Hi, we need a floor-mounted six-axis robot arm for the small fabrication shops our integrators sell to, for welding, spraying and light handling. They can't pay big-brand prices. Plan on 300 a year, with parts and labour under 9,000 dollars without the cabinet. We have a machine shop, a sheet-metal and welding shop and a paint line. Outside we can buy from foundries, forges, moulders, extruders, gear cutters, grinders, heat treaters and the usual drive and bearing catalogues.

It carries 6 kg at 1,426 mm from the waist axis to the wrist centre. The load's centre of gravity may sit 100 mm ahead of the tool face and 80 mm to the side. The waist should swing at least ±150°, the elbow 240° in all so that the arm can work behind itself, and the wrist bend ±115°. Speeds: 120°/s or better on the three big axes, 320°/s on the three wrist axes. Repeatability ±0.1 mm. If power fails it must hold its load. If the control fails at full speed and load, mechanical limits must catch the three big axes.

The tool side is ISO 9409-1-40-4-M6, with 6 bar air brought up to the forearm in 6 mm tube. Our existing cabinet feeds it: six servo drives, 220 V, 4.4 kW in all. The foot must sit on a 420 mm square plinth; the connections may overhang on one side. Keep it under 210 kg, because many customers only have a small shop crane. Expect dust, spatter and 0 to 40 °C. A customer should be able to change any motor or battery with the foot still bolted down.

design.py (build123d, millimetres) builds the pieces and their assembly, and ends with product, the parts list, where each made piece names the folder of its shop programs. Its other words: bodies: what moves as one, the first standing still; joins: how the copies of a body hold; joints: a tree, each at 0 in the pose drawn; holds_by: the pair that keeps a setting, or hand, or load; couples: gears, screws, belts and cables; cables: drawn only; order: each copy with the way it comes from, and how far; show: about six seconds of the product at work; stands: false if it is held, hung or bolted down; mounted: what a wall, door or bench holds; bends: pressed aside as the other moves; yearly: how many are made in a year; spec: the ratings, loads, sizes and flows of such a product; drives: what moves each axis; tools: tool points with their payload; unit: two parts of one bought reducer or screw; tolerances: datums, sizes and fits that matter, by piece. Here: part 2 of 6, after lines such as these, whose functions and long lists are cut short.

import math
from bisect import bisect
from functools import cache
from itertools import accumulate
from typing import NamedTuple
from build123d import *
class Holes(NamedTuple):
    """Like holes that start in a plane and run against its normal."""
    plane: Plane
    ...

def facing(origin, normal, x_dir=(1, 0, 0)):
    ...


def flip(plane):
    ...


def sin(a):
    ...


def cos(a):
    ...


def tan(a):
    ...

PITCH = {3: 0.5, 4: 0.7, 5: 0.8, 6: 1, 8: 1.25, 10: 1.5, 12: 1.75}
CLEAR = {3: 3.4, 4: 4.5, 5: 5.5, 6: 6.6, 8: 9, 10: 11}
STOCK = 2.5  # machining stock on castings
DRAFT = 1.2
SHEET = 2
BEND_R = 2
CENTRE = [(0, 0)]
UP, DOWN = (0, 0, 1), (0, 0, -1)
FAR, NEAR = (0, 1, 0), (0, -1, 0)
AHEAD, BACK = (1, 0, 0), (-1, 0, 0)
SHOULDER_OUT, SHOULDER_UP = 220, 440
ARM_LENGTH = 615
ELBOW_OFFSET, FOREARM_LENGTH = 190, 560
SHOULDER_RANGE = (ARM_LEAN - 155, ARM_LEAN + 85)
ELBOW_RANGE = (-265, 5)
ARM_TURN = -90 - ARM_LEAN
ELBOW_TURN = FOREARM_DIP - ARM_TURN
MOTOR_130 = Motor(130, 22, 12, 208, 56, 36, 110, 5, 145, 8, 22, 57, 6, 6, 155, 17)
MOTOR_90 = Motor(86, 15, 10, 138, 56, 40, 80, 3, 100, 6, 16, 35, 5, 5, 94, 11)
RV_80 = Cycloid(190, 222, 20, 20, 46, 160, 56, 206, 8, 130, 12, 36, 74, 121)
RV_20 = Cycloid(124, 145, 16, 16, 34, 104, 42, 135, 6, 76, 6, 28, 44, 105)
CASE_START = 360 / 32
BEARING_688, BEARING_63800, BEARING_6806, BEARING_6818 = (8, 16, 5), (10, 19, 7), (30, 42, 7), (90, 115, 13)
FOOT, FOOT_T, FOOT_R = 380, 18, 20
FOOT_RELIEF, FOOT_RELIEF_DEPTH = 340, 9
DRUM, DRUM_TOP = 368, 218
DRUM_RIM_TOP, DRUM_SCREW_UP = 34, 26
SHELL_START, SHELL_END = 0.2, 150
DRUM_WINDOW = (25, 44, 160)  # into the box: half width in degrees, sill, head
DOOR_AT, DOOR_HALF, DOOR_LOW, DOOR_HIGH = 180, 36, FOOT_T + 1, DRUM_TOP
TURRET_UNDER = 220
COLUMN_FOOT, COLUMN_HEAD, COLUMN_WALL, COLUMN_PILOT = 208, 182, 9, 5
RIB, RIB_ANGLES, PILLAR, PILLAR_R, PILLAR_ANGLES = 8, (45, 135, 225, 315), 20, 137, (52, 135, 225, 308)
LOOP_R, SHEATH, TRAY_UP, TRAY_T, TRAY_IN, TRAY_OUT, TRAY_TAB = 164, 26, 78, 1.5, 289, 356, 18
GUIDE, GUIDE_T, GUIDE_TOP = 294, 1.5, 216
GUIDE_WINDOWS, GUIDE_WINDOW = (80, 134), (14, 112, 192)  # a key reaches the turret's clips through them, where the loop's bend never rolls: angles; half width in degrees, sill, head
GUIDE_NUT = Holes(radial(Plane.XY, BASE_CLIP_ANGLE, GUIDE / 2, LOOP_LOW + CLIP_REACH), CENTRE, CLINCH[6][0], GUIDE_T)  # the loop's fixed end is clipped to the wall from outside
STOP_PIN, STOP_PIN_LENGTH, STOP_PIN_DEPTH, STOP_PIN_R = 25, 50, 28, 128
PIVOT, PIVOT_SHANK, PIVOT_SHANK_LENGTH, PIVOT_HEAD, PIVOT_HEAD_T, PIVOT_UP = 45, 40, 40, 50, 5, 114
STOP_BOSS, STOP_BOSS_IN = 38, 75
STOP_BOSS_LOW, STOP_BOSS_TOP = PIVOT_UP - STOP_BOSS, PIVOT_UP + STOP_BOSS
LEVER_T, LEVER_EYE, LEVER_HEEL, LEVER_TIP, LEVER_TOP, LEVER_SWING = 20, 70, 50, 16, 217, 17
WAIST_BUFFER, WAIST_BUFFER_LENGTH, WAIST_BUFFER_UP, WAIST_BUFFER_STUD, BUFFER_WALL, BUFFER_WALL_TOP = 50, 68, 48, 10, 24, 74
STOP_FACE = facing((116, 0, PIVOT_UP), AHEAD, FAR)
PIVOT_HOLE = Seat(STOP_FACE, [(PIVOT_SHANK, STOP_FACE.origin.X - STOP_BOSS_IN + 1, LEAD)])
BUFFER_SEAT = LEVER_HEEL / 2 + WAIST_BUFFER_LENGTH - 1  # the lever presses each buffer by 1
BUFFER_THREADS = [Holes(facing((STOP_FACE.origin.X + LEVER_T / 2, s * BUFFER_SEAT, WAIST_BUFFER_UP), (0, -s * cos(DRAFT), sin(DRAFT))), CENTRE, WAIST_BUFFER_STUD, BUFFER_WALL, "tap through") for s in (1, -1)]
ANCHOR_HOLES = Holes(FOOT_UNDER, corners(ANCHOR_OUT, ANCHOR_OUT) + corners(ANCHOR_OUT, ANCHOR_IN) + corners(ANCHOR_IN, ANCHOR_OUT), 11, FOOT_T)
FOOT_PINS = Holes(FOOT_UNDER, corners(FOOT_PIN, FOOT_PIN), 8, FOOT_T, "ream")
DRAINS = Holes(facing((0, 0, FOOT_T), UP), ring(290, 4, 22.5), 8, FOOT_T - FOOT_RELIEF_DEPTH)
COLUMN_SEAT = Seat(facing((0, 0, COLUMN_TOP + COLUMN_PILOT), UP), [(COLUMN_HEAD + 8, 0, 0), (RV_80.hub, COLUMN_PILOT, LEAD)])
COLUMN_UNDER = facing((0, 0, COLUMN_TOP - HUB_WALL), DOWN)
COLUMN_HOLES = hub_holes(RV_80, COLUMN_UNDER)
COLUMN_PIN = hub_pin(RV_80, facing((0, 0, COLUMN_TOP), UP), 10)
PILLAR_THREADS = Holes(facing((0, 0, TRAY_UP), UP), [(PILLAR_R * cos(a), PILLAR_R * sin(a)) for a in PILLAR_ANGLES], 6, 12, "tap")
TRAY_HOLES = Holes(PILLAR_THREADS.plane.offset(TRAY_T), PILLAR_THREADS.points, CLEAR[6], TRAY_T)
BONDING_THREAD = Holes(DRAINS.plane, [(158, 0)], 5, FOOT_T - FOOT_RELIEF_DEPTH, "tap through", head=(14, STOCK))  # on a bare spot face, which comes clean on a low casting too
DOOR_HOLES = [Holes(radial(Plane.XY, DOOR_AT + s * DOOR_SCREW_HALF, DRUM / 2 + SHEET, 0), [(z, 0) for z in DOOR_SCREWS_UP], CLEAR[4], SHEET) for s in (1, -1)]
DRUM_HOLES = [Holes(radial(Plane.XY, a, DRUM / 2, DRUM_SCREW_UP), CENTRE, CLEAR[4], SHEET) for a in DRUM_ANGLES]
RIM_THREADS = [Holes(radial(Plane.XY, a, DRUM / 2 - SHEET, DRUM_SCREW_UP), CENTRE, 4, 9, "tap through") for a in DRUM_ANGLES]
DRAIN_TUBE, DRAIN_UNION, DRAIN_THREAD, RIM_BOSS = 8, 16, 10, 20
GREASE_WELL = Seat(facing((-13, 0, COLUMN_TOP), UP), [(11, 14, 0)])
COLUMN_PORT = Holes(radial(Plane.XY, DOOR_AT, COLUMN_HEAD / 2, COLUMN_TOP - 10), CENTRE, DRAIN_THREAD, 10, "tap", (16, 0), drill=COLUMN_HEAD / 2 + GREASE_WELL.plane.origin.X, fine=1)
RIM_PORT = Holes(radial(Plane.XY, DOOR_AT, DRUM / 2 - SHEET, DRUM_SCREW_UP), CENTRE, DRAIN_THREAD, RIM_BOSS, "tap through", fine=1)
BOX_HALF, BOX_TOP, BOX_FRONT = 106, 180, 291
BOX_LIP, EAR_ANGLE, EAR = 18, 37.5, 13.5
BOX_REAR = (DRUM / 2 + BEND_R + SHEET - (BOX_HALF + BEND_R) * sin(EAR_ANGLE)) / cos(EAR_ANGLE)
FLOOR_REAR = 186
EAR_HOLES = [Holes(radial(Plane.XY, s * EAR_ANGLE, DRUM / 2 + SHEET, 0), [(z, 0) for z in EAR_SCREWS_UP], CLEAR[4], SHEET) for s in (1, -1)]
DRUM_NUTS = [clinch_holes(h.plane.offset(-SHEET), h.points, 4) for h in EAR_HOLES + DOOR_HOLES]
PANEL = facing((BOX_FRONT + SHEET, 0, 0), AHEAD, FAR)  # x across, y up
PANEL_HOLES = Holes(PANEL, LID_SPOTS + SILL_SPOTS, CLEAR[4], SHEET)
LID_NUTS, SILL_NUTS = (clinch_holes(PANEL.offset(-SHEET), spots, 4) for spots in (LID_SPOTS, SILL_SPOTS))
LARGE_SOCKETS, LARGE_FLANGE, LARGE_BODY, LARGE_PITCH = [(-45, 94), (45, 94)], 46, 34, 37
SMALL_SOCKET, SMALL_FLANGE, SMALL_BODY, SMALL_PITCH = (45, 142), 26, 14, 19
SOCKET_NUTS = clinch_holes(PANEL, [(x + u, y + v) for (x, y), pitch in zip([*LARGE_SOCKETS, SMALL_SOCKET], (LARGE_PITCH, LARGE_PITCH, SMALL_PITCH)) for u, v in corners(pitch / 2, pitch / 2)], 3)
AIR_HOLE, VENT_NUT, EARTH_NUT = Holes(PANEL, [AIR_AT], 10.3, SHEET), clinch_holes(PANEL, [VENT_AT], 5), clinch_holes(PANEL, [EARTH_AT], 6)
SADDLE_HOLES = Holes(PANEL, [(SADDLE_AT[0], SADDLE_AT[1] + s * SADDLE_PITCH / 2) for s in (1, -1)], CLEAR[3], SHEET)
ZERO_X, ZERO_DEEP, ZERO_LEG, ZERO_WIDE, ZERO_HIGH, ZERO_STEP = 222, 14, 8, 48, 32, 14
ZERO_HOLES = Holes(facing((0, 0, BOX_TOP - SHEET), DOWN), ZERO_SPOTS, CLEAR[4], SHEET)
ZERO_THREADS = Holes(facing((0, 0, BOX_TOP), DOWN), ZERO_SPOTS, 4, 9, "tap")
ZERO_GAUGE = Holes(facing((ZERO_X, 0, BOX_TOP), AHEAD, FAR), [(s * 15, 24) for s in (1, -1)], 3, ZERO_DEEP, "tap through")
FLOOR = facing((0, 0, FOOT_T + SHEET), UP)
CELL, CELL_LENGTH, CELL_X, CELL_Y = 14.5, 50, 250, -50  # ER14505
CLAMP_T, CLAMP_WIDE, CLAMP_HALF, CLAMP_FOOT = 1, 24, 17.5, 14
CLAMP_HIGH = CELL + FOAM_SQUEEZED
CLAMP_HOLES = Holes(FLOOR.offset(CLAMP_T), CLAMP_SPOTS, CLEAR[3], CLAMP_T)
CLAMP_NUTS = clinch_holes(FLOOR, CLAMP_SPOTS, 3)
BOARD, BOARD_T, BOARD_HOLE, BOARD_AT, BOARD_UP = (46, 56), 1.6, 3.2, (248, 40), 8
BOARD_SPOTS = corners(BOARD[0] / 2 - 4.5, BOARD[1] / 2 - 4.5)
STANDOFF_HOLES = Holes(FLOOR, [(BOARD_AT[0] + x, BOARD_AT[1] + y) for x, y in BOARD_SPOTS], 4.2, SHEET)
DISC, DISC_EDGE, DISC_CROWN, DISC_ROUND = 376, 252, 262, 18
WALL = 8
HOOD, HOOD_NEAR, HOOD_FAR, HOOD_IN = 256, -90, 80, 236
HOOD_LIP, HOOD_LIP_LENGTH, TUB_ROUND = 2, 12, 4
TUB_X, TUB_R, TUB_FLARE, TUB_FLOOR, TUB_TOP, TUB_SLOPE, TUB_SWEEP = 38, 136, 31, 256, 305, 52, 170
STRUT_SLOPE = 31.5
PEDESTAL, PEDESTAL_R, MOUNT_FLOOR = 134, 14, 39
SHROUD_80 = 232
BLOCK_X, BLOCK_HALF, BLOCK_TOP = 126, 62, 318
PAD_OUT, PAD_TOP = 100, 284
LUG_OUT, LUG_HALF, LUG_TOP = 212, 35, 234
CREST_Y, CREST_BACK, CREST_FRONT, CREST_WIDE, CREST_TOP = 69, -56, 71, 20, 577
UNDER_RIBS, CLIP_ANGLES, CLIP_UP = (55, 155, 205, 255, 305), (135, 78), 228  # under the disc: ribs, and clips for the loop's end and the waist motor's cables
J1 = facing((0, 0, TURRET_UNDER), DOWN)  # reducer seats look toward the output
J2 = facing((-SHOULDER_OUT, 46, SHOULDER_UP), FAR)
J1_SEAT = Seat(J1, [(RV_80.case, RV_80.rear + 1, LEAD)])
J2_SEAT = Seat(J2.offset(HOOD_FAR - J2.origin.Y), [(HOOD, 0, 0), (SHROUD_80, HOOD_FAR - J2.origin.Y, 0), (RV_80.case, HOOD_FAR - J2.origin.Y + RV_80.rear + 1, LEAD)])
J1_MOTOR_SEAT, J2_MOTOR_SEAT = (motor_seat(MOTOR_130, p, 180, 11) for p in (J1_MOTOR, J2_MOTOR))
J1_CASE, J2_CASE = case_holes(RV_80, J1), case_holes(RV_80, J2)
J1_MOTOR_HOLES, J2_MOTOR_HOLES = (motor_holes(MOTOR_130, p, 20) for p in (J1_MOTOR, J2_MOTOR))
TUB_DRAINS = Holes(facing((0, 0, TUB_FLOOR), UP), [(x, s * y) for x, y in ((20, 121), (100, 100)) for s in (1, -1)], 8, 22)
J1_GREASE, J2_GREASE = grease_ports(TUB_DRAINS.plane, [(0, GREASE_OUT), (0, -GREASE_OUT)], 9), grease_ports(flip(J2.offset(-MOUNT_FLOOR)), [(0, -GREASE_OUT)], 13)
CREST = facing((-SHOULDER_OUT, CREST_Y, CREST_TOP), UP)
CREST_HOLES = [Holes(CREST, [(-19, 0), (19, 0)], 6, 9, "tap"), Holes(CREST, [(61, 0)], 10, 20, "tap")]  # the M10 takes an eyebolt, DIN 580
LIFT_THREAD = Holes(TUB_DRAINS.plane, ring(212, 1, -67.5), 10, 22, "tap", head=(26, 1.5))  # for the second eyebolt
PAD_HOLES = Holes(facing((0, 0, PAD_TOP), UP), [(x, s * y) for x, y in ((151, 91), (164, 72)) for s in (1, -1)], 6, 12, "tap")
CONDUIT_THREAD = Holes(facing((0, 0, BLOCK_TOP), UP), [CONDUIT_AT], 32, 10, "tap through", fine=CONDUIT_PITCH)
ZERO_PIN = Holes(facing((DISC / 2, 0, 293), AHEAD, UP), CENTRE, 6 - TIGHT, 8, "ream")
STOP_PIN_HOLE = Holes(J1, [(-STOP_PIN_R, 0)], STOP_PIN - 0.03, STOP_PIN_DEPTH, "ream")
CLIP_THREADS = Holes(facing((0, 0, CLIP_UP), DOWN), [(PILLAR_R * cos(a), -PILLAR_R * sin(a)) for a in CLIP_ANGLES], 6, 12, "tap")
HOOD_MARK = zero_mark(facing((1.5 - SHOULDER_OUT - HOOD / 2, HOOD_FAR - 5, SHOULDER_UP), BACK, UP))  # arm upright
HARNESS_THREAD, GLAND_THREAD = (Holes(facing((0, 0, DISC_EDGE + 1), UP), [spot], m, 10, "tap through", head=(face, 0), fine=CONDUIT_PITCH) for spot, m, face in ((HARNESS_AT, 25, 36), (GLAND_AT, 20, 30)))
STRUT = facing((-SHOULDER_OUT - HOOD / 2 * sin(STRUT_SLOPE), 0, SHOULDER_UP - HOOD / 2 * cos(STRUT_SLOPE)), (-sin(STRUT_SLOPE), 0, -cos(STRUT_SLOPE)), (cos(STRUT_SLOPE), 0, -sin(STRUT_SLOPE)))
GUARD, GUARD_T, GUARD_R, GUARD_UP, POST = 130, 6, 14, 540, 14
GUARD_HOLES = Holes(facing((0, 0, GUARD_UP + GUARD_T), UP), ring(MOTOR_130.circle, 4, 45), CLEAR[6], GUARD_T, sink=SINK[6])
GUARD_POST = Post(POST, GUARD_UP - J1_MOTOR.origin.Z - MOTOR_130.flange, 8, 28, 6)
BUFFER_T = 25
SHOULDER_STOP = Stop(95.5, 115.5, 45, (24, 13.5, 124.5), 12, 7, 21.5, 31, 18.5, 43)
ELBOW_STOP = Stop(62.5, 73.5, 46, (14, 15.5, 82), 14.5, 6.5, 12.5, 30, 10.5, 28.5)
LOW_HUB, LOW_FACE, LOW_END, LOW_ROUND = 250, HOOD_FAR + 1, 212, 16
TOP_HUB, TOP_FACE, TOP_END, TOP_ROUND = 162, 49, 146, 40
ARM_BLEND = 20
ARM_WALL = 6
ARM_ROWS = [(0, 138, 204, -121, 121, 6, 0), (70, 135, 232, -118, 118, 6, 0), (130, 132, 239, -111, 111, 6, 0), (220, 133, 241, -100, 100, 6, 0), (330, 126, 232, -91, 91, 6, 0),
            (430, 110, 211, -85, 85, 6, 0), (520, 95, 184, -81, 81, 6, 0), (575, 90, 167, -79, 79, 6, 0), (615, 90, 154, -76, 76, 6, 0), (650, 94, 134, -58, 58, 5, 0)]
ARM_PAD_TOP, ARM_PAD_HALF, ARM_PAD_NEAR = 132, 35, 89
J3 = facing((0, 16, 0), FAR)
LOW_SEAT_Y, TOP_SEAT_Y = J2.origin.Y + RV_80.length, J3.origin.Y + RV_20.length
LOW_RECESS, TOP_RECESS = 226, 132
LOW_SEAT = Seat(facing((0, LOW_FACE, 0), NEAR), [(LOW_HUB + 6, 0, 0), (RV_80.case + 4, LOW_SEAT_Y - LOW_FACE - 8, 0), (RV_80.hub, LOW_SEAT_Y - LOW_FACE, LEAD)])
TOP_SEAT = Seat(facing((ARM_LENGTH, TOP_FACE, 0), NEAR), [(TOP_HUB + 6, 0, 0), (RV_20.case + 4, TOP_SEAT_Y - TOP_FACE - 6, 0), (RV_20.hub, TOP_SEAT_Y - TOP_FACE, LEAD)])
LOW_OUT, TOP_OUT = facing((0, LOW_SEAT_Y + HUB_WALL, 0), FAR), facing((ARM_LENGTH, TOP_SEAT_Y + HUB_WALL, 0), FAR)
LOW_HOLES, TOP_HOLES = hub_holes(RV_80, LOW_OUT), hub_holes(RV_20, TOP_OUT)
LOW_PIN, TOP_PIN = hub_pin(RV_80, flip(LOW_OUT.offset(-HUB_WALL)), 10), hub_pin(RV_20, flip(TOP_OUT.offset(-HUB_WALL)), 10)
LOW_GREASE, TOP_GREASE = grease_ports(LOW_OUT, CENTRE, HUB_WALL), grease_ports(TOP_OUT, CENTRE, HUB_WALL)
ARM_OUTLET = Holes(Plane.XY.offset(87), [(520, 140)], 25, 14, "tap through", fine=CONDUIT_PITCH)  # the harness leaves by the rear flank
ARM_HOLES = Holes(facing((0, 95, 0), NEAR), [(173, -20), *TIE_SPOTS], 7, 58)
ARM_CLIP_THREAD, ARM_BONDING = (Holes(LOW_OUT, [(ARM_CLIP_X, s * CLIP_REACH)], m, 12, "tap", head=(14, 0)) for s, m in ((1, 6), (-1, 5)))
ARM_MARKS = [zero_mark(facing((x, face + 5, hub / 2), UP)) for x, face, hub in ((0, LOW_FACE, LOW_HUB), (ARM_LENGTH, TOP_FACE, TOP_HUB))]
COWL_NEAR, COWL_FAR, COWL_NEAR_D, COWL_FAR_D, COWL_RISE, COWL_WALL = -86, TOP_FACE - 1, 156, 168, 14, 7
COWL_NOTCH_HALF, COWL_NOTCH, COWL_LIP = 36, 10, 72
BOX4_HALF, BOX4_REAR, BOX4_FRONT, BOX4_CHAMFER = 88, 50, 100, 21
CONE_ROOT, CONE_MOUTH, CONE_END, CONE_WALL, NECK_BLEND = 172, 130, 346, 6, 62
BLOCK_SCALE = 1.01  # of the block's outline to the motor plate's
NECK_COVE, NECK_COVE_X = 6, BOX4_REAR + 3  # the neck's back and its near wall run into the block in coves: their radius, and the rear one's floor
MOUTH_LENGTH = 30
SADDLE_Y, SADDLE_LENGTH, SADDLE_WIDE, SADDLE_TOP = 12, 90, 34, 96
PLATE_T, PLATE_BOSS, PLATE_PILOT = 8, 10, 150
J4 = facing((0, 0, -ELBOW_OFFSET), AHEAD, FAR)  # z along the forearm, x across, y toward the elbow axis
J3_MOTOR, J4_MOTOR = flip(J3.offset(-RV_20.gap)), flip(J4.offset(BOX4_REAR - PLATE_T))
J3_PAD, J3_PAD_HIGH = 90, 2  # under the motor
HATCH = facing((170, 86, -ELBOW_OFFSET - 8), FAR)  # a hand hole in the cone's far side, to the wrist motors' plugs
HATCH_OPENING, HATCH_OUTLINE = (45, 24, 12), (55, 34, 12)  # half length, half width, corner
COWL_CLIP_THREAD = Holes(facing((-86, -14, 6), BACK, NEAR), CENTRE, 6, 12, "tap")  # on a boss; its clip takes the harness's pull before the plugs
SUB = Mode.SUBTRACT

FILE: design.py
def segments(points):
    """The sides of a closed outline as (start, end, radius): 0 for a line, positive for a left turn.
    A point is (x, y), (x, y, corner radius) or (x, y, -chamfer)."""
    nodes = []
    for k, point in enumerate(points):
        here, size = Vector(point[:2]), point[2] if len(point) > 2 else 0
        back, on = ((Vector(p[:2]) - here).normalized() for p in (points[k - 1], points[(k + 1) % len(points)]))
        run = size / tan(back.get_angle(on) / 2) if size > 0 else -size
        nodes.append((here + back * run, here + on * run, math.copysign(max(size, 0), on.cross(back).Z)))
    sides = [side for node, after in zip(nodes, nodes[1:] + nodes[:1]) for side in (node, (node[1], after[0], 0))]
    return [((a.X, a.Y), (b.X, b.Y), r) for a, b, r in sides if (a - b).length > 1e-6]


def outline(points, plane=Plane.XY):
    with BuildSketch(plane) as sketch:
        with BuildLine():
            for start, end, r in segments(points):
                RadiusArc(start, end, -r) if r else Line(start, end)
        make_face()
    return sketch.sketch


def oblong(x0, x1, y0, y1, r=0):
    return [(x0, y0, r), (x1, y0, r), (x1, y1, r), (x0, y1, r)]


def centred(half_x, half_y, r=0):
    return oblong(-half_x, half_x, -half_y, half_y, r)


def square(side, r=0):
    return centred(side / 2, side / 2, r)


def mirrored(points):
    """An outline that is symmetric about its x axis, from one half."""
    return points + [(p[0], -p[1], *p[2:]) for p in reversed(points) if p[1]]


def prism(points, plane, low, high, mode=Mode.ADD, taper=0):
    return extrude(outline(points, plane.offset(low)), high - low, dir=plane.z_dir, taper=taper, mode=mode)


def drafted(points, plane, near, far):
    """A prism that narrows both ways from the parting plane."""
    with BuildPart() as part:
        extrude(outline(points, plane), far, taper=DRAFT)
        extrude(outline([(p[0], -p[1], *p[2:]) for p in points], flip(plane)), near, taper=DRAFT)
    return part.part


def turn(profile, plane=Plane.XY, mode=Mode.ADD):
    """Revolves (radius, height) points about the plane's normal."""
    return revolve(outline(profile, facing(plane.origin, -plane.y_dir, plane.x_dir)), Axis(plane.origin, plane.z_dir), mode=mode)


def disc(d, low, high, plane=Plane.XY, mode=Mode.ADD, bore=0):
    return turn(oblong(bore / 2, d / 2, low, high), plane, mode)


def blend(part, radius):
    """Rounds the seam that the last feature made."""
    fillet(sorted(part.edges(Select.NEW), key=lambda edge: [round(v, 2) for v in edge.center()]), radius)


def port_bosses(*ports):
    for port in ports:
        for place in port.places():
            turn([(0, -4), (8, -4), (7, 0), (0, 0)], Plane(place))


def hole_profile(holes, above):
    r, drop = holes.d / 2, holes.head[1] if holes.head else 0
    end = holes.depth + (1.5 if holes.kind in ("through", "tap through") else 0)
    if holes.head:
        mouth = [(holes.head[0] / 2, above), (holes.head[0] / 2, -drop), (r, -drop)]
    elif holes.sink:
        mouth = [(holes.sink / 2, above), (holes.sink / 2, 0), (r, r - holes.sink / 2)]
    else:
        mouth = [(r, above)]
    foot = [(holes.core / 2, -end), (holes.core / 2, -holes.drilled), (0, -holes.drilled)] if holes.kind == "tap" else [(0, -end)]
    return [(0, above), *mouth, (r, -end), *foot]


def drill(*patterns, above=STOCK + 1):
    for holes in patterns:
        with BuildPart() as tool:
            turn(hole_profile(holes, above))
        with Locations(*[holes.plane.location * Pos(x, y) for x, y in holes.points]):
            add(tool.part, mode=SUB)


def bore(*seats, above=STOCK + 1):
    for seat in seats:
        profile, top = [(0, above)], None
        for d, depth, lead in seat.steps:
            if top is None:
                profile += [(d / 2 + lead, above)] + [(d / 2 + lead, 0), (d / 2, -lead)] * bool(lead)
            else:
                profile += [(d / 2, -top, -lead)]
            profile, top = profile + [(d / 2, -depth)], depth
        turn(profile + [(0, -top)], seat.plane, SUB)


def section(x, y0, y1, z0, z1, n, mid, slope):
    """A full, rounded outline across X whose halves lean in from mid by the draft."""
    y, half, edges = (y0 + y1) / 2, (y1 - y0) / 2, []
    for high in (z1 - mid, z0 - mid):
        lean = slope * abs(high)
        turns = [k * math.pi / 400 for k in range(401)]
        rise = [abs(math.sin(t)) ** (2 / n) if 0 < k < 400 else 0 for k, t in enumerate(turns)]
        fine = [Vector(x, y + (half - lean * r) * math.copysign(abs(math.cos(t)) ** (2 / n), math.cos(t)), mid + high * r) for t, r in zip(turns, rise)]
        run = [0, *accumulate((b - a).length for a, b in zip(fine, fine[1:]))]
        spots = [(bisect(run, s := run[-1] * k / 12) - 1, s) for k in range(1, 12)]
        points = [fine[0], *(fine[i] + (fine[i + 1] - fine[i]) * ((s - run[i]) / (run[i + 1] - run[i])) for i, s in spots), fine[-1]]
        ways = [Vector(0, -lean, way * high).normalized() * (run[-1] / 12) for way in (1, -1)]
        edges.append(Edge.make_spline(points, ways, parameters=list(range(13)), scale=False))
    return Wire(edges)


def even(rows, count=16):
    """Rows at even steps, on curves that pass through the given ones and never overshoot them."""
    steps = [b[0] - a[0] for a, b in zip(rows, rows[1:])]
    rates = [[(v - u) / h for u, v in zip(a, b)] for a, b, h in zip(rows, rows[1:], steps)]
    slopes = [rates[0], *([2 * p * q / (p + q) if p * q > 0 else 0 for p, q in zip(a, b)] for a, b in zip(rates, rates[1:])), rates[-1]]
    out = []
    for i in range(count):
        s, k = i * sum(steps) / (count - 1), 0
        while k < len(steps) - 1 and s > steps[k]:
            s, k = s - steps[k], k + 1
        t, h = s / steps[k], steps[k]
        out.append([(1 + 2 * t) * (1 - t) ** 2 * a + t * (1 - t) ** 2 * h * p + t * t * (3 - 2 * t) * b + t * t * (t - 1) * h * q for a, b, p, q in zip(rows[k], rows[k + 1], slopes[k], slopes[k + 1])])
    return out


def body(rows, wall=0):
    """A smooth solid along X through rows (x, y0, y1, z0, z1, fullness, mid); with wall, the room inside it."""
    rows = [(x, y0 + wall, y1 - wall, z0 + wall, z1 - wall, n, mid) for x, y0, y1, z0, z1, n, mid in rows]
    return Solid.make_loft([section(*row, tan(2)) for row in even(rows)])


# ---------------------------------------------------------------- base
SIDE = facing((0, 0, 0), NEAR)  # x along x, y up
END = facing((0, 0, 0), AHEAD, FAR)  # x across, y up
BASE_HOLLOW = [(0, -STOCK), (FOOT_RELIEF / 2 + 3, -STOCK), (FOOT_RELIEF / 2 - 3, FOOT_RELIEF_DEPTH, 5), (COLUMN_FOOT / 2 - COLUMN_WALL + 1, FOOT_RELIEF_DEPTH, 6),
               (COLUMN_HEAD / 2 - COLUMN_WALL + 1, COLUMN_UNDER.origin.Z - 1.5, 6), (0, COLUMN_UNDER.origin.Z - 1.5)]


@cache
def base_skin():
    rim, top = DRUM / 2 - SHEET, COLUMN_SEAT.plane.origin.Z + STOCK
    with BuildPart() as part:
        prism(square(FOOT, FOOT_R), Plane.XY, -STOCK, FOOT_T, taper=DRAFT)
        turn([(0, FOOT_T - 1), (COLUMN_FOOT / 2 + 12, FOOT_T - 1), (COLUMN_FOOT / 2 + 12, FOOT_T), (COLUMN_FOOT / 2, FOOT_T, 8), (COLUMN_HEAD / 2, top), (0, top)])
        turn([(rim - 10, FOOT_T - 1), (rim + 2, FOOT_T - 1), (rim + 1.5, DRUM_RIM_TOP), (rim - 8.5, DRUM_RIM_TOP)])
        for angle in RIB_ANGLES:
            add(Rot(0, 0, angle) * (prism(oblong(80, rim - 5, -RIB / 2 - 1, RIB / 2 + 1), Plane.XY, FOOT_T - 1, 70, Mode.PRIVATE, DRAFT)
                                    & prism([(70, 0), (rim, 0), (rim, DRUM_RIM_TOP - 8), (100, 64), (70, 64)], SIDE, -RIB, RIB, Mode.PRIVATE)))
        prism(oblong(3 - rim, RIM_BOSS - rim, -RIM_BOSS / 2 - 2, RIM_BOSS / 2 + 2, 3), Plane.XY, FOOT_T - 1, DRUM_RIM_TOP, taper=DRAFT)  # for the grease outlet
        high = TRAY_UP - FOOT_T + 1
        for place in PILLAR_THREADS.places():  # under the cable tray
            turn([(0, -high), (PILLAR / 2 + high * tan(DRAFT), -high), (PILLAR / 2, 0), (0, 0)], Plane(place))
        # the boss for the stop's lever, and a wall behind each of its buffers
        prism(oblong(STOP_BOSS_IN, STOP_FACE.origin.X + STOCK + 0.5, -STOP_BOSS, STOP_BOSS, 12), Plane.XY, STOP_BOSS_LOW, STOP_BOSS_TOP, taper=DRAFT)
        near = BUFFER_SEAT - (WAIST_BUFFER_UP - FOOT_T + 1) * tan(DRAFT)
        wall = [(20, near), (64, 64), (near, near), (151, near, 3), (134, near + BUFFER_WALL, 5), (104, near + BUFFER_WALL, 12)]
        web = [(108, 108), (140, 108), (125, 125)]  # on to the rim
        for plan, height in ((wall, BUFFER_WALL_TOP), (web, DRUM_RIM_TOP)):
            for points in (plan, [(x, -y, *r) for x, y, *r in plan[::-1]]):
                prism(points, Plane.XY, FOOT_T - 1, height, taper=DRAFT)
    return part.part


def pivot_pad():
    """Lengthens the pivot's hole inside the column."""
    return prism(mirrored([(STOP_BOSS_IN, -26, 4), (84, -35), (COLUMN_FOOT / 2 - 11, -20)]), Plane.XY, STOP_BOSS_LOW + 8, STOP_BOSS_TOP - 4, Mode.PRIVATE)


def pivot_core():
    """The pivot's hole as cast, which takes the heavy middle out of its boss."""
    return disc(PIVOT_SHANK - 2 * STOCK, STOP_BOSS_IN - STOP_FACE.origin.X, 2 * STOCK, STOP_FACE, Mode.PRIVATE)


@cache
def base_casting():
    with BuildPart() as part:
        add(base_skin())
        turn(BASE_HOLLOW, mode=SUB)
        add(pivot_pad())
        add(pivot_core(), mode=SUB)
    return part.part


def make_base():
    with BuildPart() as part:
        add(base_casting())
        prism(square(FOOT + 10), Plane.XY, -2 * STOCK, 0, SUB)
        disc(DRUM + 8, FOOT_T, DRUM_RIM_TOP + 1, mode=SUB, bore=DRUM - 2 * SHEET - 0.1)
        bore(COLUMN_SEAT, GREASE_WELL, PIVOT_HOLE)
        prism(square(2 * STOP_BOSS + 4), STOP_FACE, 0, STOCK + 1, SUB)
        drill(ANCHOR_HOLES, FOOT_PINS, DRAINS, COLUMN_HOLES, COLUMN_PIN, PILLAR_THREADS, BONDING_THREAD, COLUMN_PORT, RIM_PORT, *RIM_THREADS, *BUFFER_THREADS)
    return part.part


LEVER_HEEL_LOW = WAIST_BUFFER_UP - LEVER_HEEL / 2 - STOP_FACE.origin.Z
LEVER_NECK = TURRET_UNDER + STOP_PIN_DEPTH - STOP_PIN_LENGTH - STOP_FACE.origin.Z
LEVER_HALF = [(LEVER_HEEL / 2, LEVER_HEEL_LOW, LEVER_HEEL / 2), (LEVER_HEEL / 2, -38), (LEVER_EYE / 2, -18, 25), (LEVER_EYE / 2, 16, 35), (LEVER_TIP / 2, LEVER_NECK - 6, 20), (LEVER_TIP / 2, LEVER_TOP - STOP_FACE.origin.Z, 3)]
LEVER_OUTLINE = LEVER_HALF + [(-y, *rest) for y, *rest in LEVER_HALF[::-1]]
LEVER_HOLE = Holes(STOP_FACE.offset(LEVER_T), CENTRE, PIVOT + 0.2, LEVER_T)


def make_waist_stop_lever():
    with BuildPart() as part:
        prism(LEVER_OUTLINE, STOP_FACE, 0, LEVER_T)
        drill(LEVER_HOLE)
    return part.part


PIVOT_OUTSIDE = [(PIVOT_SHANK / 2 + 0.02, -PIVOT_SHANK_LENGTH, -1), (PIVOT_SHANK / 2 + 0.02, 0), (PIVOT / 2, 0), (PIVOT / 2, LEVER_T + 0.3), (PIVOT_HEAD / 2, LEVER_T + 0.3), (PIVOT_HEAD / 2, LEVER_T + PIVOT_HEAD_T)]


def make_waist_stop_pivot():
    with BuildPart() as part:
        turn([(0, -PIVOT_SHANK_LENGTH), *PIVOT_OUTSIDE, (0, LEVER_T + PIVOT_HEAD_T)])
    return part.part


def tray_window():
    """The inside of the ring, with a tab over each pillar."""
    r, tip, half = TRAY_IN / 2, PILLAR_R - TRAY_TAB / 2, TRAY_TAB / 2
    root, points = math.sqrt(r * r - half * half), []
    for a, b in zip(PILLAR_ANGLES, PILLAR_ANGLES[1:] + PILLAR_ANGLES[:1]):
        middle = (b - a) % 360 / 2
        reach = r / cos(middle - math.degrees(math.asin(half / r)))
        side = [(root, -half, 0), (tip, -half, 4), (tip, half, 4), (root, half, 0), (reach * cos(middle), reach * sin(middle), r)]
        points += [(x * cos(a) - y * sin(a), x * sin(a) + y * cos(a), corner) for x, y, corner in side]
    return points


def make_cable_tray():
    with BuildPart() as part:
        disc(TRAY_OUT, TRAY_UP, TRAY_UP + TRAY_T)
        prism(tray_window(), Plane.XY, TRAY_UP, TRAY_UP + TRAY_T, SUB)
        drill(TRAY_HOLES)
    return part.part


def make_cable_guide():
    half, low, high = GUIDE_WINDOW
    with BuildPart() as part:
        disc(GUIDE, TRAY_UP + TRAY_T, GUIDE_TOP, bore=GUIDE - 2 * GUIDE_T)
        for angle in GUIDE_WINDOWS:
            prism(sector(angle, half), Plane.XY, low, high, SUB)
        drill(GUIDE_NUT)
    return part.part


def sector(angle, half):
    return [(0, 0), *[(DRUM * cos(angle + a), DRUM * sin(angle + a)) for a in (-half, 0, half)]]


def on_side(side, patterns):
    return [holes for holes in patterns if side * holes.plane.origin.Y > 0]


def make_drum_shell(side):
    half, low, high = DRUM_WINDOW
    with BuildPart() as part:
        disc(DRUM, FOOT_T, DRUM_TOP, bore=DRUM - 2 * SHEET)
        prism(sector((SHELL_START + SHELL_END) / 2, (SHELL_END - SHELL_START) / 2), Plane.XY, 0, DRUM_TOP, Mode.INTERSECT)
        prism(sector(0, half), Plane.XY, low, high, SUB)
        drill(*on_side(1, DRUM_HOLES + DRUM_NUTS))
        if side < 0:
            mirror(about=Plane.XZ, mode=Mode.REPLACE)
    return part.part


def make_drum_cover():
    return make_drum_shell(-1)


def make_far_drum_cover():
    return make_drum_shell(1)


def make_drum_door():
    with BuildPart() as part:  # to the cable loop
        disc(DRUM + 2 * SHEET, DOOR_LOW, DOOR_HIGH, bore=DRUM)
        prism(sector(DOOR_AT, DOOR_HALF), Plane.XY, 0, DRUM_TOP, Mode.INTERSECT)
        drill(*DOOR_HOLES)
    return part.part


def bent(points, t=SHEET, r=BEND_R):
    """The section of a strip whose left face runs through the points, with its bends."""
    line = [Vector(p) for p in points]
    ways = [(b - a).normalized() for a, b in zip(line, line[1:])]
    right = [Vector(w.Y, -w.X) for w in ways]
    one, other = [tuple(line[0])[:2]], [tuple(line[0] + right[0] * t)[:2]]
    for k in range(1, len(line) - 1):
        left_turn = ways[k - 1].cross(ways[k]).Z > 0
        mitre = (right[k - 1] + right[k]) * (t / (1 + right[k - 1].dot(right[k])))
        one.append((*tuple(line[k])[:2], r if left_turn else r + t))
        other.append((*tuple(line[k] + mitre)[:2], r + t if left_turn else r))
    return one + [tuple(line[-1])[:2], tuple(line[-1] + right[-1] * t)[:2]] + other[::-1]


BEND_OUT = BEND_R + SHEET
BOX_BEND_X = BOX_FRONT - BEND_OUT
SIDE_LIP = (FOOT_T + BOX_LIP + 2, BOX_TOP - BOX_LIP - 2)
SIDE_TABS = [(FOOT_T, SIDE_LIP[0] - SHEET), (SIDE_LIP[1] + SHEET, BOX_TOP - BEND_OUT - 1)]  # close the corners beside the lip
EAR_SPAN = (DRUM_RIM_TOP + 2, BOX_TOP - BEND_OUT - 1)


def make_connector_box():
    run = BEND_R * tan((90 - EAR_ANGLE) / 2)
    tip = (BOX_REAR - run - (EAR + run) * sin(EAR_ANGLE), -BOX_HALF - (EAR + run) * cos(EAR_ANGLE))
    with BuildPart() as part:
        prism(bent([(-BOX_HALF, FOOT_T), (-BOX_HALF, BOX_TOP), (BOX_HALF, BOX_TOP), (BOX_HALF, FOOT_T)]), END, BOX_REAR, BOX_BEND_X)
        disc(DRUM + 1, 0, DRUM_TOP, mode=SUB)
        prism(bent([(BOX_BEND_X - 1, BOX_TOP), (BOX_FRONT, BOX_TOP), (BOX_FRONT, BOX_TOP - BOX_LIP)]), SIDE, BEND_OUT + 1 - BOX_HALF, BOX_HALF - BEND_OUT - 1)
        for plane, way in ((Plane.XY, 1), (flip(Plane.XY), -1)):
            prism(bent([(BOX_FRONT, BOX_LIP - BOX_HALF), (BOX_FRONT, -BOX_HALF), (BOX_BEND_X - 1, -BOX_HALF)]), plane, *sorted(way * z for z in SIDE_LIP))
            prism(bent([(BOX_REAR + 1, -BOX_HALF), (BOX_REAR - run, -BOX_HALF), tip]), plane, *sorted(way * z for z in EAR_SPAN))
            for span in SIDE_TABS:
                prism(oblong(BOX_BEND_X - 1, BOX_FRONT, -BOX_HALF, SHEET - BOX_HALF), plane, *sorted(way * z for z in span))
        drill(*EAR_HOLES, LID_NUTS, ZERO_HOLES, above=1)
    return part.part

def make_box_floor():
    with BuildPart() as part:
        prism(bent([(BOX_FRONT, FOOT_T + BOX_LIP), (BOX_FRONT, FOOT_T), (FLOOR_REAR, FOOT_T)]), SIDE, SHEET - BOX_HALF + 0.1, BOX_HALF - SHEET - 0.1)
        drill(SILL_NUTS, CLAMP_NUTS, STANDOFF_HOLES, above=1)
    return part.part


PANEL_OUTLINE = oblong(-BOX_HALF, BOX_HALF, FOOT_T, BOX_TOP, 3)
PANEL_CUTS = [Holes(PANEL, LARGE_SOCKETS, LARGE_BODY + 0.5, SHEET), Holes(PANEL, [SMALL_SOCKET], SMALL_BODY + 0.5, SHEET), PANEL_HOLES, SADDLE_HOLES, AIR_HOLE]


def make_connector_panel():
    with BuildPart() as part:
        prism(PANEL_OUTLINE, PANEL, -SHEET, 0)
        drill(*PANEL_CUTS, SOCKET_NUTS, VENT_NUT, EARTH_NUT)
    return part.part


def make_zero_block():
    with BuildPart() as part:
        prism([(ZERO_X, BOX_TOP), (ZERO_X, BOX_TOP + ZERO_HIGH), (ZERO_X - ZERO_DEEP, BOX_TOP + ZERO_HIGH), (ZERO_X - ZERO_DEEP, BOX_TOP + ZERO_STEP),
               (ZERO_X - ZERO_LEG, BOX_TOP + ZERO_STEP), (ZERO_X - ZERO_LEG, BOX_TOP)], SIDE, -ZERO_WIDE / 2, ZERO_WIDE / 2)
        drill(ZERO_THREADS, ZERO_GAUGE)
    return part.part


def make_cell_clamp():
    z, reach = FLOOR.origin.Z, CLAMP_HALF + CLAMP_FOOT
    with BuildPart() as part:
        prism(bent([(CELL_Y + reach, z), (CELL_Y + CLAMP_HALF - CLAMP_T, z), (CELL_Y + CLAMP_HALF - CLAMP_T, z + CLAMP_HIGH), (CELL_Y - CLAMP_HALF + CLAMP_T, z + CLAMP_HIGH),
                    (CELL_Y - CLAMP_HALF + CLAMP_T, z), (CELL_Y - reach, z)], CLAMP_T, CLAMP_T), END, CELL_X - CLAMP_WIDE / 2, CELL_X + CLAMP_WIDE / 2)
        drill(CLAMP_HOLES)
    return part.part


def make_battery_board():
    with BuildPart() as part:
        prism(oblong(-BOARD[0] / 2, BOARD[0] / 2, -BOARD[1] / 2, BOARD[1] / 2), Plane.XY, 0, BOARD_T)
        drill(Holes(Plane.XY.offset(BOARD_T), BOARD_SPOTS, BOARD_HOLE, BOARD_T))
    return part.part


# ---------------------------------------------------------------- turret
def tub_plan(inset, rear=-380, rear_r=0):
    r = TUB_R - inset
    wide = r * tan(45 + TUB_FLARE / 2)
    near, far = HOOD_NEAR + inset, HOOD_FAR - 2 - inset
    return [(rear, near, rear_r), (TUB_X + r - (wide + near) / tan(TUB_FLARE), near, 40 + inset), (TUB_X + r, -wide, r), (TUB_X + r, wide, r), (TUB_X + r - (wide - far) / tan(TUB_FLARE), far), (rear, far, rear_r)]


def tub_side():
    r = HOOD / 2 - 1.5
    top = (-SHOULDER_OUT + r * sin(TUB_SLOPE), SHOULDER_UP + r * cos(TUB_SLOPE))
    low = (-SHOULDER_OUT - r * sin(STRUT_SLOPE), SHOULDER_UP - r * cos(STRUT_SLOPE))
    return [low, (low[0] + (low[1] - 244) / tan(STRUT_SLOPE), 244), (200, 244), (200, TUB_TOP), (top[0] + (top[1] - TUB_TOP) / tan(TUB_SLOPE), TUB_TOP, TUB_SWEEP), top]


def hood_profile(inner=0):
    r = HOOD / 2
    return [(inner, HOOD_NEAR), (r + HOOD_NEAR * tan(DRAFT), HOOD_NEAR, 3), (r, 0), (r - (HOOD_FAR + STOCK) * tan(DRAFT), HOOD_FAR + STOCK), (inner, HOOD_FAR + STOCK)]


WAIST_AXIS, SHOULDER_AXIS = facing((0, 0, 0), UP, FAR), facing((-SHOULDER_OUT, 0, SHOULDER_UP), FAR)
REDUCER_ROOM = [(0, STOCK + 1), (RV_80.case / 2 - STOCK, STOCK + 1), (RV_80.case / 2 - STOCK, -24, 2), (80, -28), (58, -28, 4), (58, -62, 2), (MOTOR_130.pilot / 2 - STOCK, -65),
                (MOTOR_130.pilot / 2 - STOCK, -RV_80.gap - STOCK - 1), (0, -RV_80.gap - STOCK - 1)]


@cache
def tub_room():
    """The open space between the turret's walls, and under its hood."""
    z = STRUT.origin.Z + (WALL + 3) / cos(STRUT_SLOPE)
    at = lambda x: (x, z - (x - STRUT.origin.X) * tan(STRUT_SLOPE))
    with BuildPart() as part:
        prism(tub_plan(WALL), Plane.XY, TUB_FLOOR, 600)
        prism([at(-222), at(-130), (220, at(-130)[1]), (220, 600), (-222, 600)], SIDE, -150, 150, Mode.INTERSECT)
    return part.part


@cache
def turret_casting():
    r, under = DISC / 2, TURRET_UNDER - STOCK
    with BuildPart() as part:
        turn([(0, under), (r, under), (r, DISC_EDGE, DISC_ROUND), (0, DISC_CROWN)], WAIST_AXIS)
        prism(tub_plan(0, -140, 30), Plane.XY, 240, 268)
        blend(part, 8)
        with BuildPart(mode=Mode.PRIVATE) as tub:
            add(drafted(tub_side(), SIDE, 150, 150))
            prism(tub_plan(0), Plane.XY, 240, 600, Mode.INTERSECT)
            fillet([edge for edge in tub.edges(Select.NEW) if min(v.Z for v in edge.vertices()) > TUB_TOP - 10 and min(v.X for v in edge.vertices()) > -SHOULDER_OUT], TUB_ROUND)
        add(tub.part)
        add(tub_room(), mode=SUB)
        with BuildPart(mode=Mode.PRIVATE) as hood:
            turn(hood_profile(), SHOULDER_AXIS)
            prism(oblong(CREST_BACK, CREST_FRONT, -CREST_WIDE / 2, CREST_WIDE / 2, CREST_WIDE / 2), CREST, -40, 0)
        add(hood.part)
        with BuildPart(mode=Mode.PRIVATE) as block:  # cable entry, and a pad on each side of it
            prism(oblong(BLOCK_X, r + 20, -BLOCK_HALF, BLOCK_HALF, 8), Plane.XY, under, BLOCK_TOP)
            fillet(block.faces().sort_by(Axis.Z)[-1].edges(), 2.5)
            prism(oblong(BLOCK_X + 2, r + 20, -PAD_OUT, PAD_OUT), Plane.XY, under, PAD_TOP)
            add(tub_room() & prism(oblong(0, r, BLOCK_HALF, r) , Plane.XY, 0, 400, Mode.PRIVATE), mode=SUB)
            add(tub_room() & prism(oblong(0, r, -r, -BLOCK_HALF), Plane.XY, 0, 400, Mode.PRIVATE), mode=SUB)
            turn([(0, under), (r, under), (r, BLOCK_TOP, 3), (0, BLOCK_TOP)], WAIST_AXIS, Mode.INTERSECT)
        add(block.part)
        prism([(r, -3), (r + 2, 0), (r, 3), (r - 4, 0)], Plane.XY, 304, BLOCK_TOP + 1, SUB)  # zero mark
        with BuildPart(mode=Mode.PRIVATE) as lug:
            prism(oblong(r - 20, LUG_OUT, -LUG_HALF, LUG_HALF, 10), Plane.XY, under, LUG_TOP)
            fillet(lug.faces().sort_by(Axis.Z)[-1].edges(), 3)
        add(lug.part)
        # under the disc: a ribbed recess, and the way up to the conduit fitting
        with BuildPart(mode=Mode.PRIVATE) as recess:
            turn([(117, under - 1), (r - WALL, under - 1), (r - WALL, DISC_EDGE - WALL, 12), (117, DISC_EDGE - WALL + 3, 5)])
            for angle in UNDER_RIBS:
                prism(oblong(100, r, -3.5, 3.5), Plane.XY.rotated((0, 0, angle)), CLIP_UP, DISC_CROWN, SUB)
            prism(oblong(-STOP_PIN_R - 26, -90, -26, 26, 25), Plane.XY, under - 2, DISC_CROWN, SUB)
            for spot in CLIP_THREADS.places():
                disc(PILLAR, CLIP_UP - DISC_CROWN, 0, Plane(spot), SUB)
        add(recess.part, mode=SUB)
        add(prism(oblong(BLOCK_X + WALL, r, WALL - BLOCK_HALF, BLOCK_HALF - WALL, 6), Plane.XY, under, BLOCK_TOP - 10, Mode.PRIVATE) & disc(DISC - 26, 0, 400, WAIST_AXIS, Mode.PRIVATE), mode=SUB)
        # the open hood, and the shroud round the shoulder reducer
        turn([(0, HOOD_NEAR - 1), (HOOD_IN / 2, HOOD_NEAR - 1), (HOOD_IN / 2, HOOD_NEAR + HOOD_LIP_LENGTH), (HOOD_IN / 2 + HOOD_LIP, HOOD_NEAR + HOOD_LIP_LENGTH + 1),
              (HOOD_IN / 2 + HOOD_LIP, J2.origin.Y - MOUNT_FLOOR, 8), (0, J2.origin.Y - MOUNT_FLOOR)], SHOULDER_AXIS, SUB)
        disc(SHROUD_80 - 2 * STOCK, STOCK, 50, J2, SUB)
        for seat in (J1, J2):
            prism(square(PEDESTAL, PEDESTAL_R), seat, -RV_80.gap - STOCK, -28)
            turn(REDUCER_ROOM, seat, SUB)
    return part.part


def make_turret():
    with BuildPart() as part:
        add(turret_casting())
        disc(2 * LUG_OUT + 20, 0, 2 * STOCK, J1, SUB)
        bore(J1_SEAT, J2_SEAT, J1_MOTOR_SEAT, J2_MOTOR_SEAT)
        stop_notch(SHOULDER_STOP, J2.offset(RV_80.flange_t))
        drill(J1_CASE, J2_CASE, J1_MOTOR_HOLES, J2_MOTOR_HOLES, J1_GREASE, J2_GREASE, TUB_DRAINS, *CREST_HOLES, LIFT_THREAD, PAD_HOLES, CONDUIT_THREAD, ZERO_PIN, HOOD_MARK, STOP_PIN_HOLE, CLIP_THREADS,
              HARNESS_THREAD, GLAND_THREAD)
    return part.part


def make_guard_plate():
    with BuildPart() as part:
        prism(square(GUARD, GUARD_R), Plane.XY, GUARD_UP, GUARD_UP + GUARD_T)
        drill(GUARD_HOLES)
    return part.part


def stud(m, length):
    """A turned thread under a shoulder at z = 0, with its relief: the points from the axis outward."""
    root, relief = m / 2 - 0.7 * PITCH[m], 2 if m <= 6 else 2.5 if m <= 10 else 4
    return [(0, -length), (m / 2, -length, -0.7 * PITCH[m]), (m / 2, -relief), (root, -relief), (root, 0)]


def spanner_flats(d, top, length=10):
    """Two flats for a spanner 2 mm under the diameter."""
    for side in (1, -1):
        prism(oblong(side * (d / 2 - 1), side * d, -d, d), Plane.XY, top - length, top + 1, SUB)


def post_thread(post):
    return Holes(Plane.XY.offset(post.length), CENTRE, post.screw, 2.5 * post.screw, "tap")


def make_guard_post():
    post = GUARD_POST
    with BuildPart() as part:
        turn(stud(post.stud, post.stud_length) + [(post.d / 2, 0), (post.d / 2, post.length), (0, post.length)])
        spanner_flats(post.d, post.length)
        drill(post_thread(post))
    return part.part


def stop_plane(stop, plane):
    """The block's foot, with x along its tongue."""
    return facing(plane.origin, plane.z_dir, plane.x_dir * cos(stop.at) + plane.y_dir * sin(stop.at))


def notch_outline(stop):
    half = stop.tongue[0] / 2 + 0.05
    return oblong(stop.r_out - 8, stop.tongue[2] + 14, -half, half, 6)


def stop_notch(stop, plane):
    prism(notch_outline(stop), stop_plane(stop, plane), 0, stop.high, SUB)


def stop_outline(stop):
    """A piece of a ring about the z axis, with a flat back; its inner arc is drawn as a rounded corner."""
    a = stop.half_angle
    return mirrored([(stop.r_in / cos(a), 0, stop.r_in), (stop.r_in * cos(a), stop.r_in * sin(a)), (stop.r_out * cos(a), stop.r_out * sin(a)), (stop.r_out * cos(0.6 * a), stop.r_out * sin(0.6 * a))])


def stop_holes(stop, rv):
    spots = [(rv.case_circle / 2 * cos(CASE_START), s * rv.case_circle / 2 * sin(CASE_START)) for s in (1, -1)]
    return Holes(Plane.XY.offset(stop.foot), spots, CLEAR[rv.case_screw], stop.foot)


def make_stop_block(stop, rv):
    wide, high, tip = stop.tongue
    with BuildPart() as part:
        prism(stop_outline(stop), Plane.XY, 0, stop.high)
        prism(oblong(stop.r, tip, -wide / 2, wide / 2), Plane.XY, 0, high)
        for side in (1, -1):
            prism(sector(side * (stop.nose + stop.half_angle), stop.half_angle), Plane.XY, stop.foot, stop.high, SUB)
        drill(stop_holes(stop, rv))
    return part.part


def buffer_outline(stop):
    """From its flat face on the x axis, along the groove, to a round end."""
    half, a = stop.buffer / 2, stop.buffer_angle
    outer, inner = ([(r, 0), (r, r * tan(a / 2), r), (r * cos(a) - half * sin(a), r * sin(a) + half * cos(a), half)] for r in (stop.r + half, stop.r - half))
    return outer + inner[::-1]


def make_buffer(stop):
    with BuildPart() as part:  # bonded at its round end
        prism(buffer_outline(stop), Plane.XY, 0, BUFFER_T)
    return part.part


def make_shoulder_buffer():
    return make_buffer(SHOULDER_STOP)


def make_elbow_buffer():
    return make_buffer(ELBOW_STOP)


def make_shoulder_stop():
    return make_stop_block(SHOULDER_STOP, RV_80)


def make_elbow_stop():
    return make_stop_block(ELBOW_STOP, RV_20)


# ---------------------------------------------------------------- upper arm
LOW_AXIS, TOP_AXIS = facing((0, 0, 0), FAR), facing((ARM_LENGTH, 0, 0), FAR)


def buffer_faces(stop, first, last):
    """The angles at which the block meets its buffers, a degree past the range."""
    return stop.at + first - stop.nose - 1, stop.at + last + stop.nose + 1


def stop_groove(stop, faces):
    """Radius and end angles of the groove's middle line."""
    past = stop.buffer_angle - math.degrees((stop.groove - stop.buffer) / 2 / stop.r)
    return stop.r, faces[0] - past, faces[1] + past


LOW_BUFFERS = buffer_faces(SHOULDER_STOP, -ARM_TURN - SHOULDER_RANGE[1], -ARM_TURN - SHOULDER_RANGE[0])
TOP_BUFFERS = buffer_faces(ELBOW_STOP, ELBOW_TURN + ELBOW_RANGE[0], ELBOW_TURN + ELBOW_RANGE[1])
LOW_GROOVE, TOP_GROOVE = stop_groove(SHOULDER_STOP, LOW_BUFFERS), stop_groove(ELBOW_STOP, TOP_BUFFERS)


@cache
def arm_skin():
    with BuildPart() as part:
        add(body(ARM_ROWS))
        turn([(0, LOW_FACE - STOCK), (LOW_HUB / 2, LOW_FACE - STOCK), (LOW_HUB / 2 - 1, LOW_END, LOW_ROUND), (0, LOW_END)], facing((0, 0, 0), FAR, BACK))
        blend(part, ARM_BLEND)
        turn([(0, TOP_FACE - STOCK), (TOP_HUB / 2, TOP_FACE - STOCK), (TOP_HUB / 2 - 2, TOP_END, TOP_ROUND), (0, TOP_END)], TOP_AXIS)
        blend(part, ARM_BLEND)
        add(drafted(oblong(100, ARM_PAD_TOP, ARM_PAD_NEAR, 140), Plane.XY, ARM_PAD_HALF, ARM_PAD_HALF))
        turn([(0, -11), (19.5, -11), (18.5, 0), (0, 0)], facing(ARM_OUTLET.places()[0].position, UP))
    return part.part


def arm_recesses(end=260):
    """Round recesses over the flange screws, open to the far side."""
    return [([(0, out.origin.Y + 1.5), (d / 2 - 8, out.origin.Y + 1.5, 8), (d / 2 - 8, end), (0, end)], axis) for d, out, axis in ((LOW_RECESS, LOW_OUT, LOW_AXIS), (TOP_RECESS, TOP_OUT, TOP_AXIS))]


@cache
def arm_hollow():
    with BuildPart() as part:
        add(body(ARM_ROWS, ARM_WALL))
        prism(oblong(66, ARM_LENGTH - 30, -120, 120), facing((0, 0, 0), FAR), 0, 300, Mode.INTERSECT)
    return part.part


@cache
def arm_casting():
    with BuildPart() as part:
        add(arm_skin())
        add(arm_hollow(), mode=SUB)
        for profile, axis in arm_recesses():
            turn(profile, axis, SUB)
        disc(RV_80.hub - 2 * STOCK, 70, LOW_SEAT_Y - STOCK, LOW_AXIS, SUB)
        disc(RV_80.case, 70, LOW_SEAT_Y - 8 - STOCK, LOW_AXIS, SUB)
        disc(RV_20.hub - 2 * STOCK, 40, TOP_SEAT_Y - STOCK, TOP_AXIS, SUB)
    return part.part


def make_upper_arm():
    with BuildPart() as part:
        add(arm_casting())
        bore(LOW_SEAT, TOP_SEAT)
        for stop, (r, first, last), axis, face in ((SHOULDER_STOP, LOW_GROOVE, LOW_AXIS, LOW_FACE), (ELBOW_STOP, TOP_GROOVE, TOP_AXIS, TOP_FACE)):
            with BuildSketch(axis.offset(face - 1)):
                with BuildLine() as middle:
                    CenterArc((0, 0), r, first, last - first)
                SlotArc(middle.line.edge(), stop.groove)
            extrude(amount=stop.groove_deep + 1, mode=SUB)
        drill(LOW_HOLES, TOP_HOLES, LOW_PIN, TOP_PIN, LOW_GREASE, TOP_GREASE, ARM_HOLES, ARM_OUTLET, ARM_CLIP_THREAD, ARM_BONDING, *ARM_MARKS)
    return part.part


# ---------------------------------------------------------------- elbow housing
ELBOW_AXIS = facing((0, 0, 0), FAR)
BLOCK_ROOF = BOX4_HALF - ELBOW_OFFSET
PLATE_OUTLINE = [(-BOX4_HALF, -BOX4_HALF, 6), (BOX4_HALF, -BOX4_HALF, 6), (BOX4_HALF, BOX4_HALF - BOX4_CHAMFER, 6), (BOX4_HALF - BOX4_CHAMFER, BOX4_HALF, 6),
                 (BOX4_CHAMFER - BOX4_HALF, BOX4_HALF, 6), (-BOX4_HALF, BOX4_HALF - BOX4_CHAMFER, 6)]
CONE_ROOM = [(0, BOX4_REAR - STOCK - 1), (PLATE_PILOT / 2 - STOCK, BOX4_REAR - STOCK - 1), (PLATE_PILOT / 2 - STOCK, BOX4_REAR + 9), (CONE_ROOT / 2 - CONE_WALL, BOX4_REAR + 16, 6), (CONE_ROOT / 2 - CONE_WALL, BOX4_FRONT),
             (CONE_MOUTH / 2 - CONE_WALL + 3, CONE_END - MOUTH_LENGTH - 6, 4), (BEARING_6818[1] / 2 - STOCK, CONE_END - MOUTH_LENGTH + 2), (BEARING_6818[1] / 2 - STOCK, CONE_END + STOCK + 1), (0, CONE_END + STOCK + 1)]


def cowl_outline(y):
    """A circle about the elbow axis that runs down into the neck; it shrinks and rises toward the motor."""
    share = (COWL_FAR - y) / (COWL_FAR - COWL_NEAR)
    r, rise = COWL_FAR_D / 2 - share * (COWL_FAR_D - COWL_NEAR_D) / 2, share * COWL_RISE
    feet = [(BOX4_FRONT - 0.5, BLOCK_ROOF - 4), (BOX4_REAR + 2, BLOCK_ROOF + 2)]
    touch = [math.degrees(math.atan2(z - rise, x) + way * math.acos(r / math.hypot(x, z - rise))) for (x, z), way in zip(feet, (1, -1))]
    with BuildSketch(SIDE.offset(-y)) as sketch:
        with BuildLine():
            crown = CenterArc((0, rise), r, touch[0], touch[1] + 360 - touch[0])
            Polyline(crown @ 1, feet[1], (feet[1][0], BLOCK_ROOF - 24), (feet[0][0], BLOCK_ROOF - 24), feet[0], crown @ 0)
        make_face()
    return sketch.sketch


def neck_room():
    """The neck is hollow, and open to the cone."""
    with BuildPart() as part:
        prism([(BOX4_REAR + 14, -140), (BOX4_FRONT - 9, -140), (BOX4_FRONT - 9, -100), (80, -28, 2), (64, -54, 40), (34, -78, 3), (BOX4_REAR + 14, -83, 12)], SIDE, -COWL_FAR + 8, 41)
        prism([(30, -140), (70, -140), (70, -98), (52, -72, 4), (30, -72)], END, BOX4_REAR + 16, BOX4_FRONT - 16)
    return part.part


@cache
def elbow_casting():
    inner, floor = COWL_NEAR_D / 2 - COWL_WALL, -J3_MOTOR.origin.Y - J3_PAD_HIGH
    near, far, roof, span = -floor - 24, COWL_FAR + STOCK, BOX4_HALF * BLOCK_SCALE - ELBOW_OFFSET, 2 * NECK_COVE
    with BuildPart() as part:
        # cowl and neck, from the elbow axis down to the forearm
        loft([cowl_outline(y) for y in (COWL_NEAR, BOX4_HALF)], ruled=True)
        prism([(COWL_NEAR - 5, 100), (COWL_FAR + STOCK, 100), (COWL_FAR + STOCK, -20, 30), (82, BLOCK_ROOF + 4, 12), (82, BLOCK_ROOF - 30), (COWL_NEAR - 5, BLOCK_ROOF - 30)], END, -90, 110, Mode.INTERSECT)
        prism([(-100, 100), (110, 100), (110, -30), (82, -30), (BOX4_REAR + 4, -78), (BOX4_REAR + 4, -130), (-100, -130)], SIDE, -100, -COWL_FAR - STOCK, SUB)
        prism(oblong(-SADDLE_LENGTH / 2, SADDLE_LENGTH / 2, SADDLE_Y - SADDLE_WIDE / 2, SADDLE_Y + SADDLE_WIDE / 2, 10), Plane.XY, 60, SADDLE_TOP)
        blend(part, 3)
        turn([(0, -7), (9, -7), (8, 0), (0, 0)], COWL_CLIP_THREAD.plane)
        # the cowl is open to the motor, and cut back below it
        for y, rise in ((floor, COWL_RISE - 4), (1 - COWL_NEAR, COWL_RISE)):
            with BuildSketch(SIDE.offset(y)), Locations((0, rise)):
                Circle(inner)
        loft(mode=SUB)
        prism([(0, COWL_RISE), (inner - 0.5, COWL_RISE), (inner + 8, -58, 20), (BOX4_REAR, BLOCK_ROOF), (BOX4_REAR, -130), (-100, -130), (-100, -28), (0, -28)], SIDE, COWL_LIP, 100, SUB)
        prism([(-10, -64), (30, -58, 70), (inner + 4, -34), (BOX4_FRONT - 8, BLOCK_ROOF - 30), (-60, BLOCK_ROOF - 30), (-60, -64)], SIDE, -near, 100, SUB)
        prism(oblong(-COWL_NOTCH_HALF, COWL_NOTCH_HALF, 50, 100), SIDE, -COWL_NEAR - COWL_NOTCH, 100, SUB)
        prism(square(J3_PAD, 12), J3_MOTOR, -J3_PAD_HIGH - 1, STOCK)
        # forearm block and cone
        with BuildPart(mode=Mode.PRIVATE) as block:
            turn([(0, BOX4_REAR - STOCK), (130, BOX4_REAR - STOCK), (130, BOX4_FRONT - 16), (108, BOX4_FRONT, 24), (CONE_ROOT / 2, BOX4_FRONT, 10), (CONE_MOUTH / 2, CONE_END + STOCK), (0, CONE_END + STOCK)], J4)
            sides = prism([(x * BLOCK_SCALE, y * BLOCK_SCALE, 8) for x, y, _ in PLATE_OUTLINE], J4, 0, CONE_END + 10, Mode.PRIVATE)
            add(sides + prism(oblong(-NECK_BLEND, NECK_BLEND, 0, 125), J4, BOX4_FRONT - 7, CONE_END, Mode.PRIVATE), mode=Mode.INTERSECT)  # the cone's root blends on up the neck
        add(block.part)
        prism([(near, roof, NECK_COVE), (near, roof + span), (far, roof + span), (far, BLOCK_ROOF), (near - span, BLOCK_ROOF), (near - span, roof)], END, BOX4_REAR - STOCK, BOX4_FRONT - 8)
        prism([(0, roof), (NECK_COVE_X, roof, NECK_COVE), (NECK_COVE_X, roof + span, NECK_COVE), (0, roof + span)], SIDE, -BOX4_HALF, BOX4_HALF, SUB)
        prism(centred(*HATCH_OUTLINE), HATCH, -26, STOCK, taper=DRAFT)
        turn(CONE_ROOM, J4, SUB)
        prism(centred(*HATCH_OPENING), HATCH, -30, STOCK + 1, SUB)
        add(neck_room(), mode=SUB)
        turn([(0, 40), (RV_20.case / 2 - STOCK, 40), (RV_20.case / 2 - STOCK, -RV_20.rear - 8, 3), (MOTOR_90.pilot / 2 + 2, -RV_20.rear - 8),
              (MOTOR_90.pilot / 2 - STOCK, -RV_20.rear - 10), (MOTOR_90.pilot / 2 - STOCK, -50), (0, -50)], J3, SUB)
    return part.part
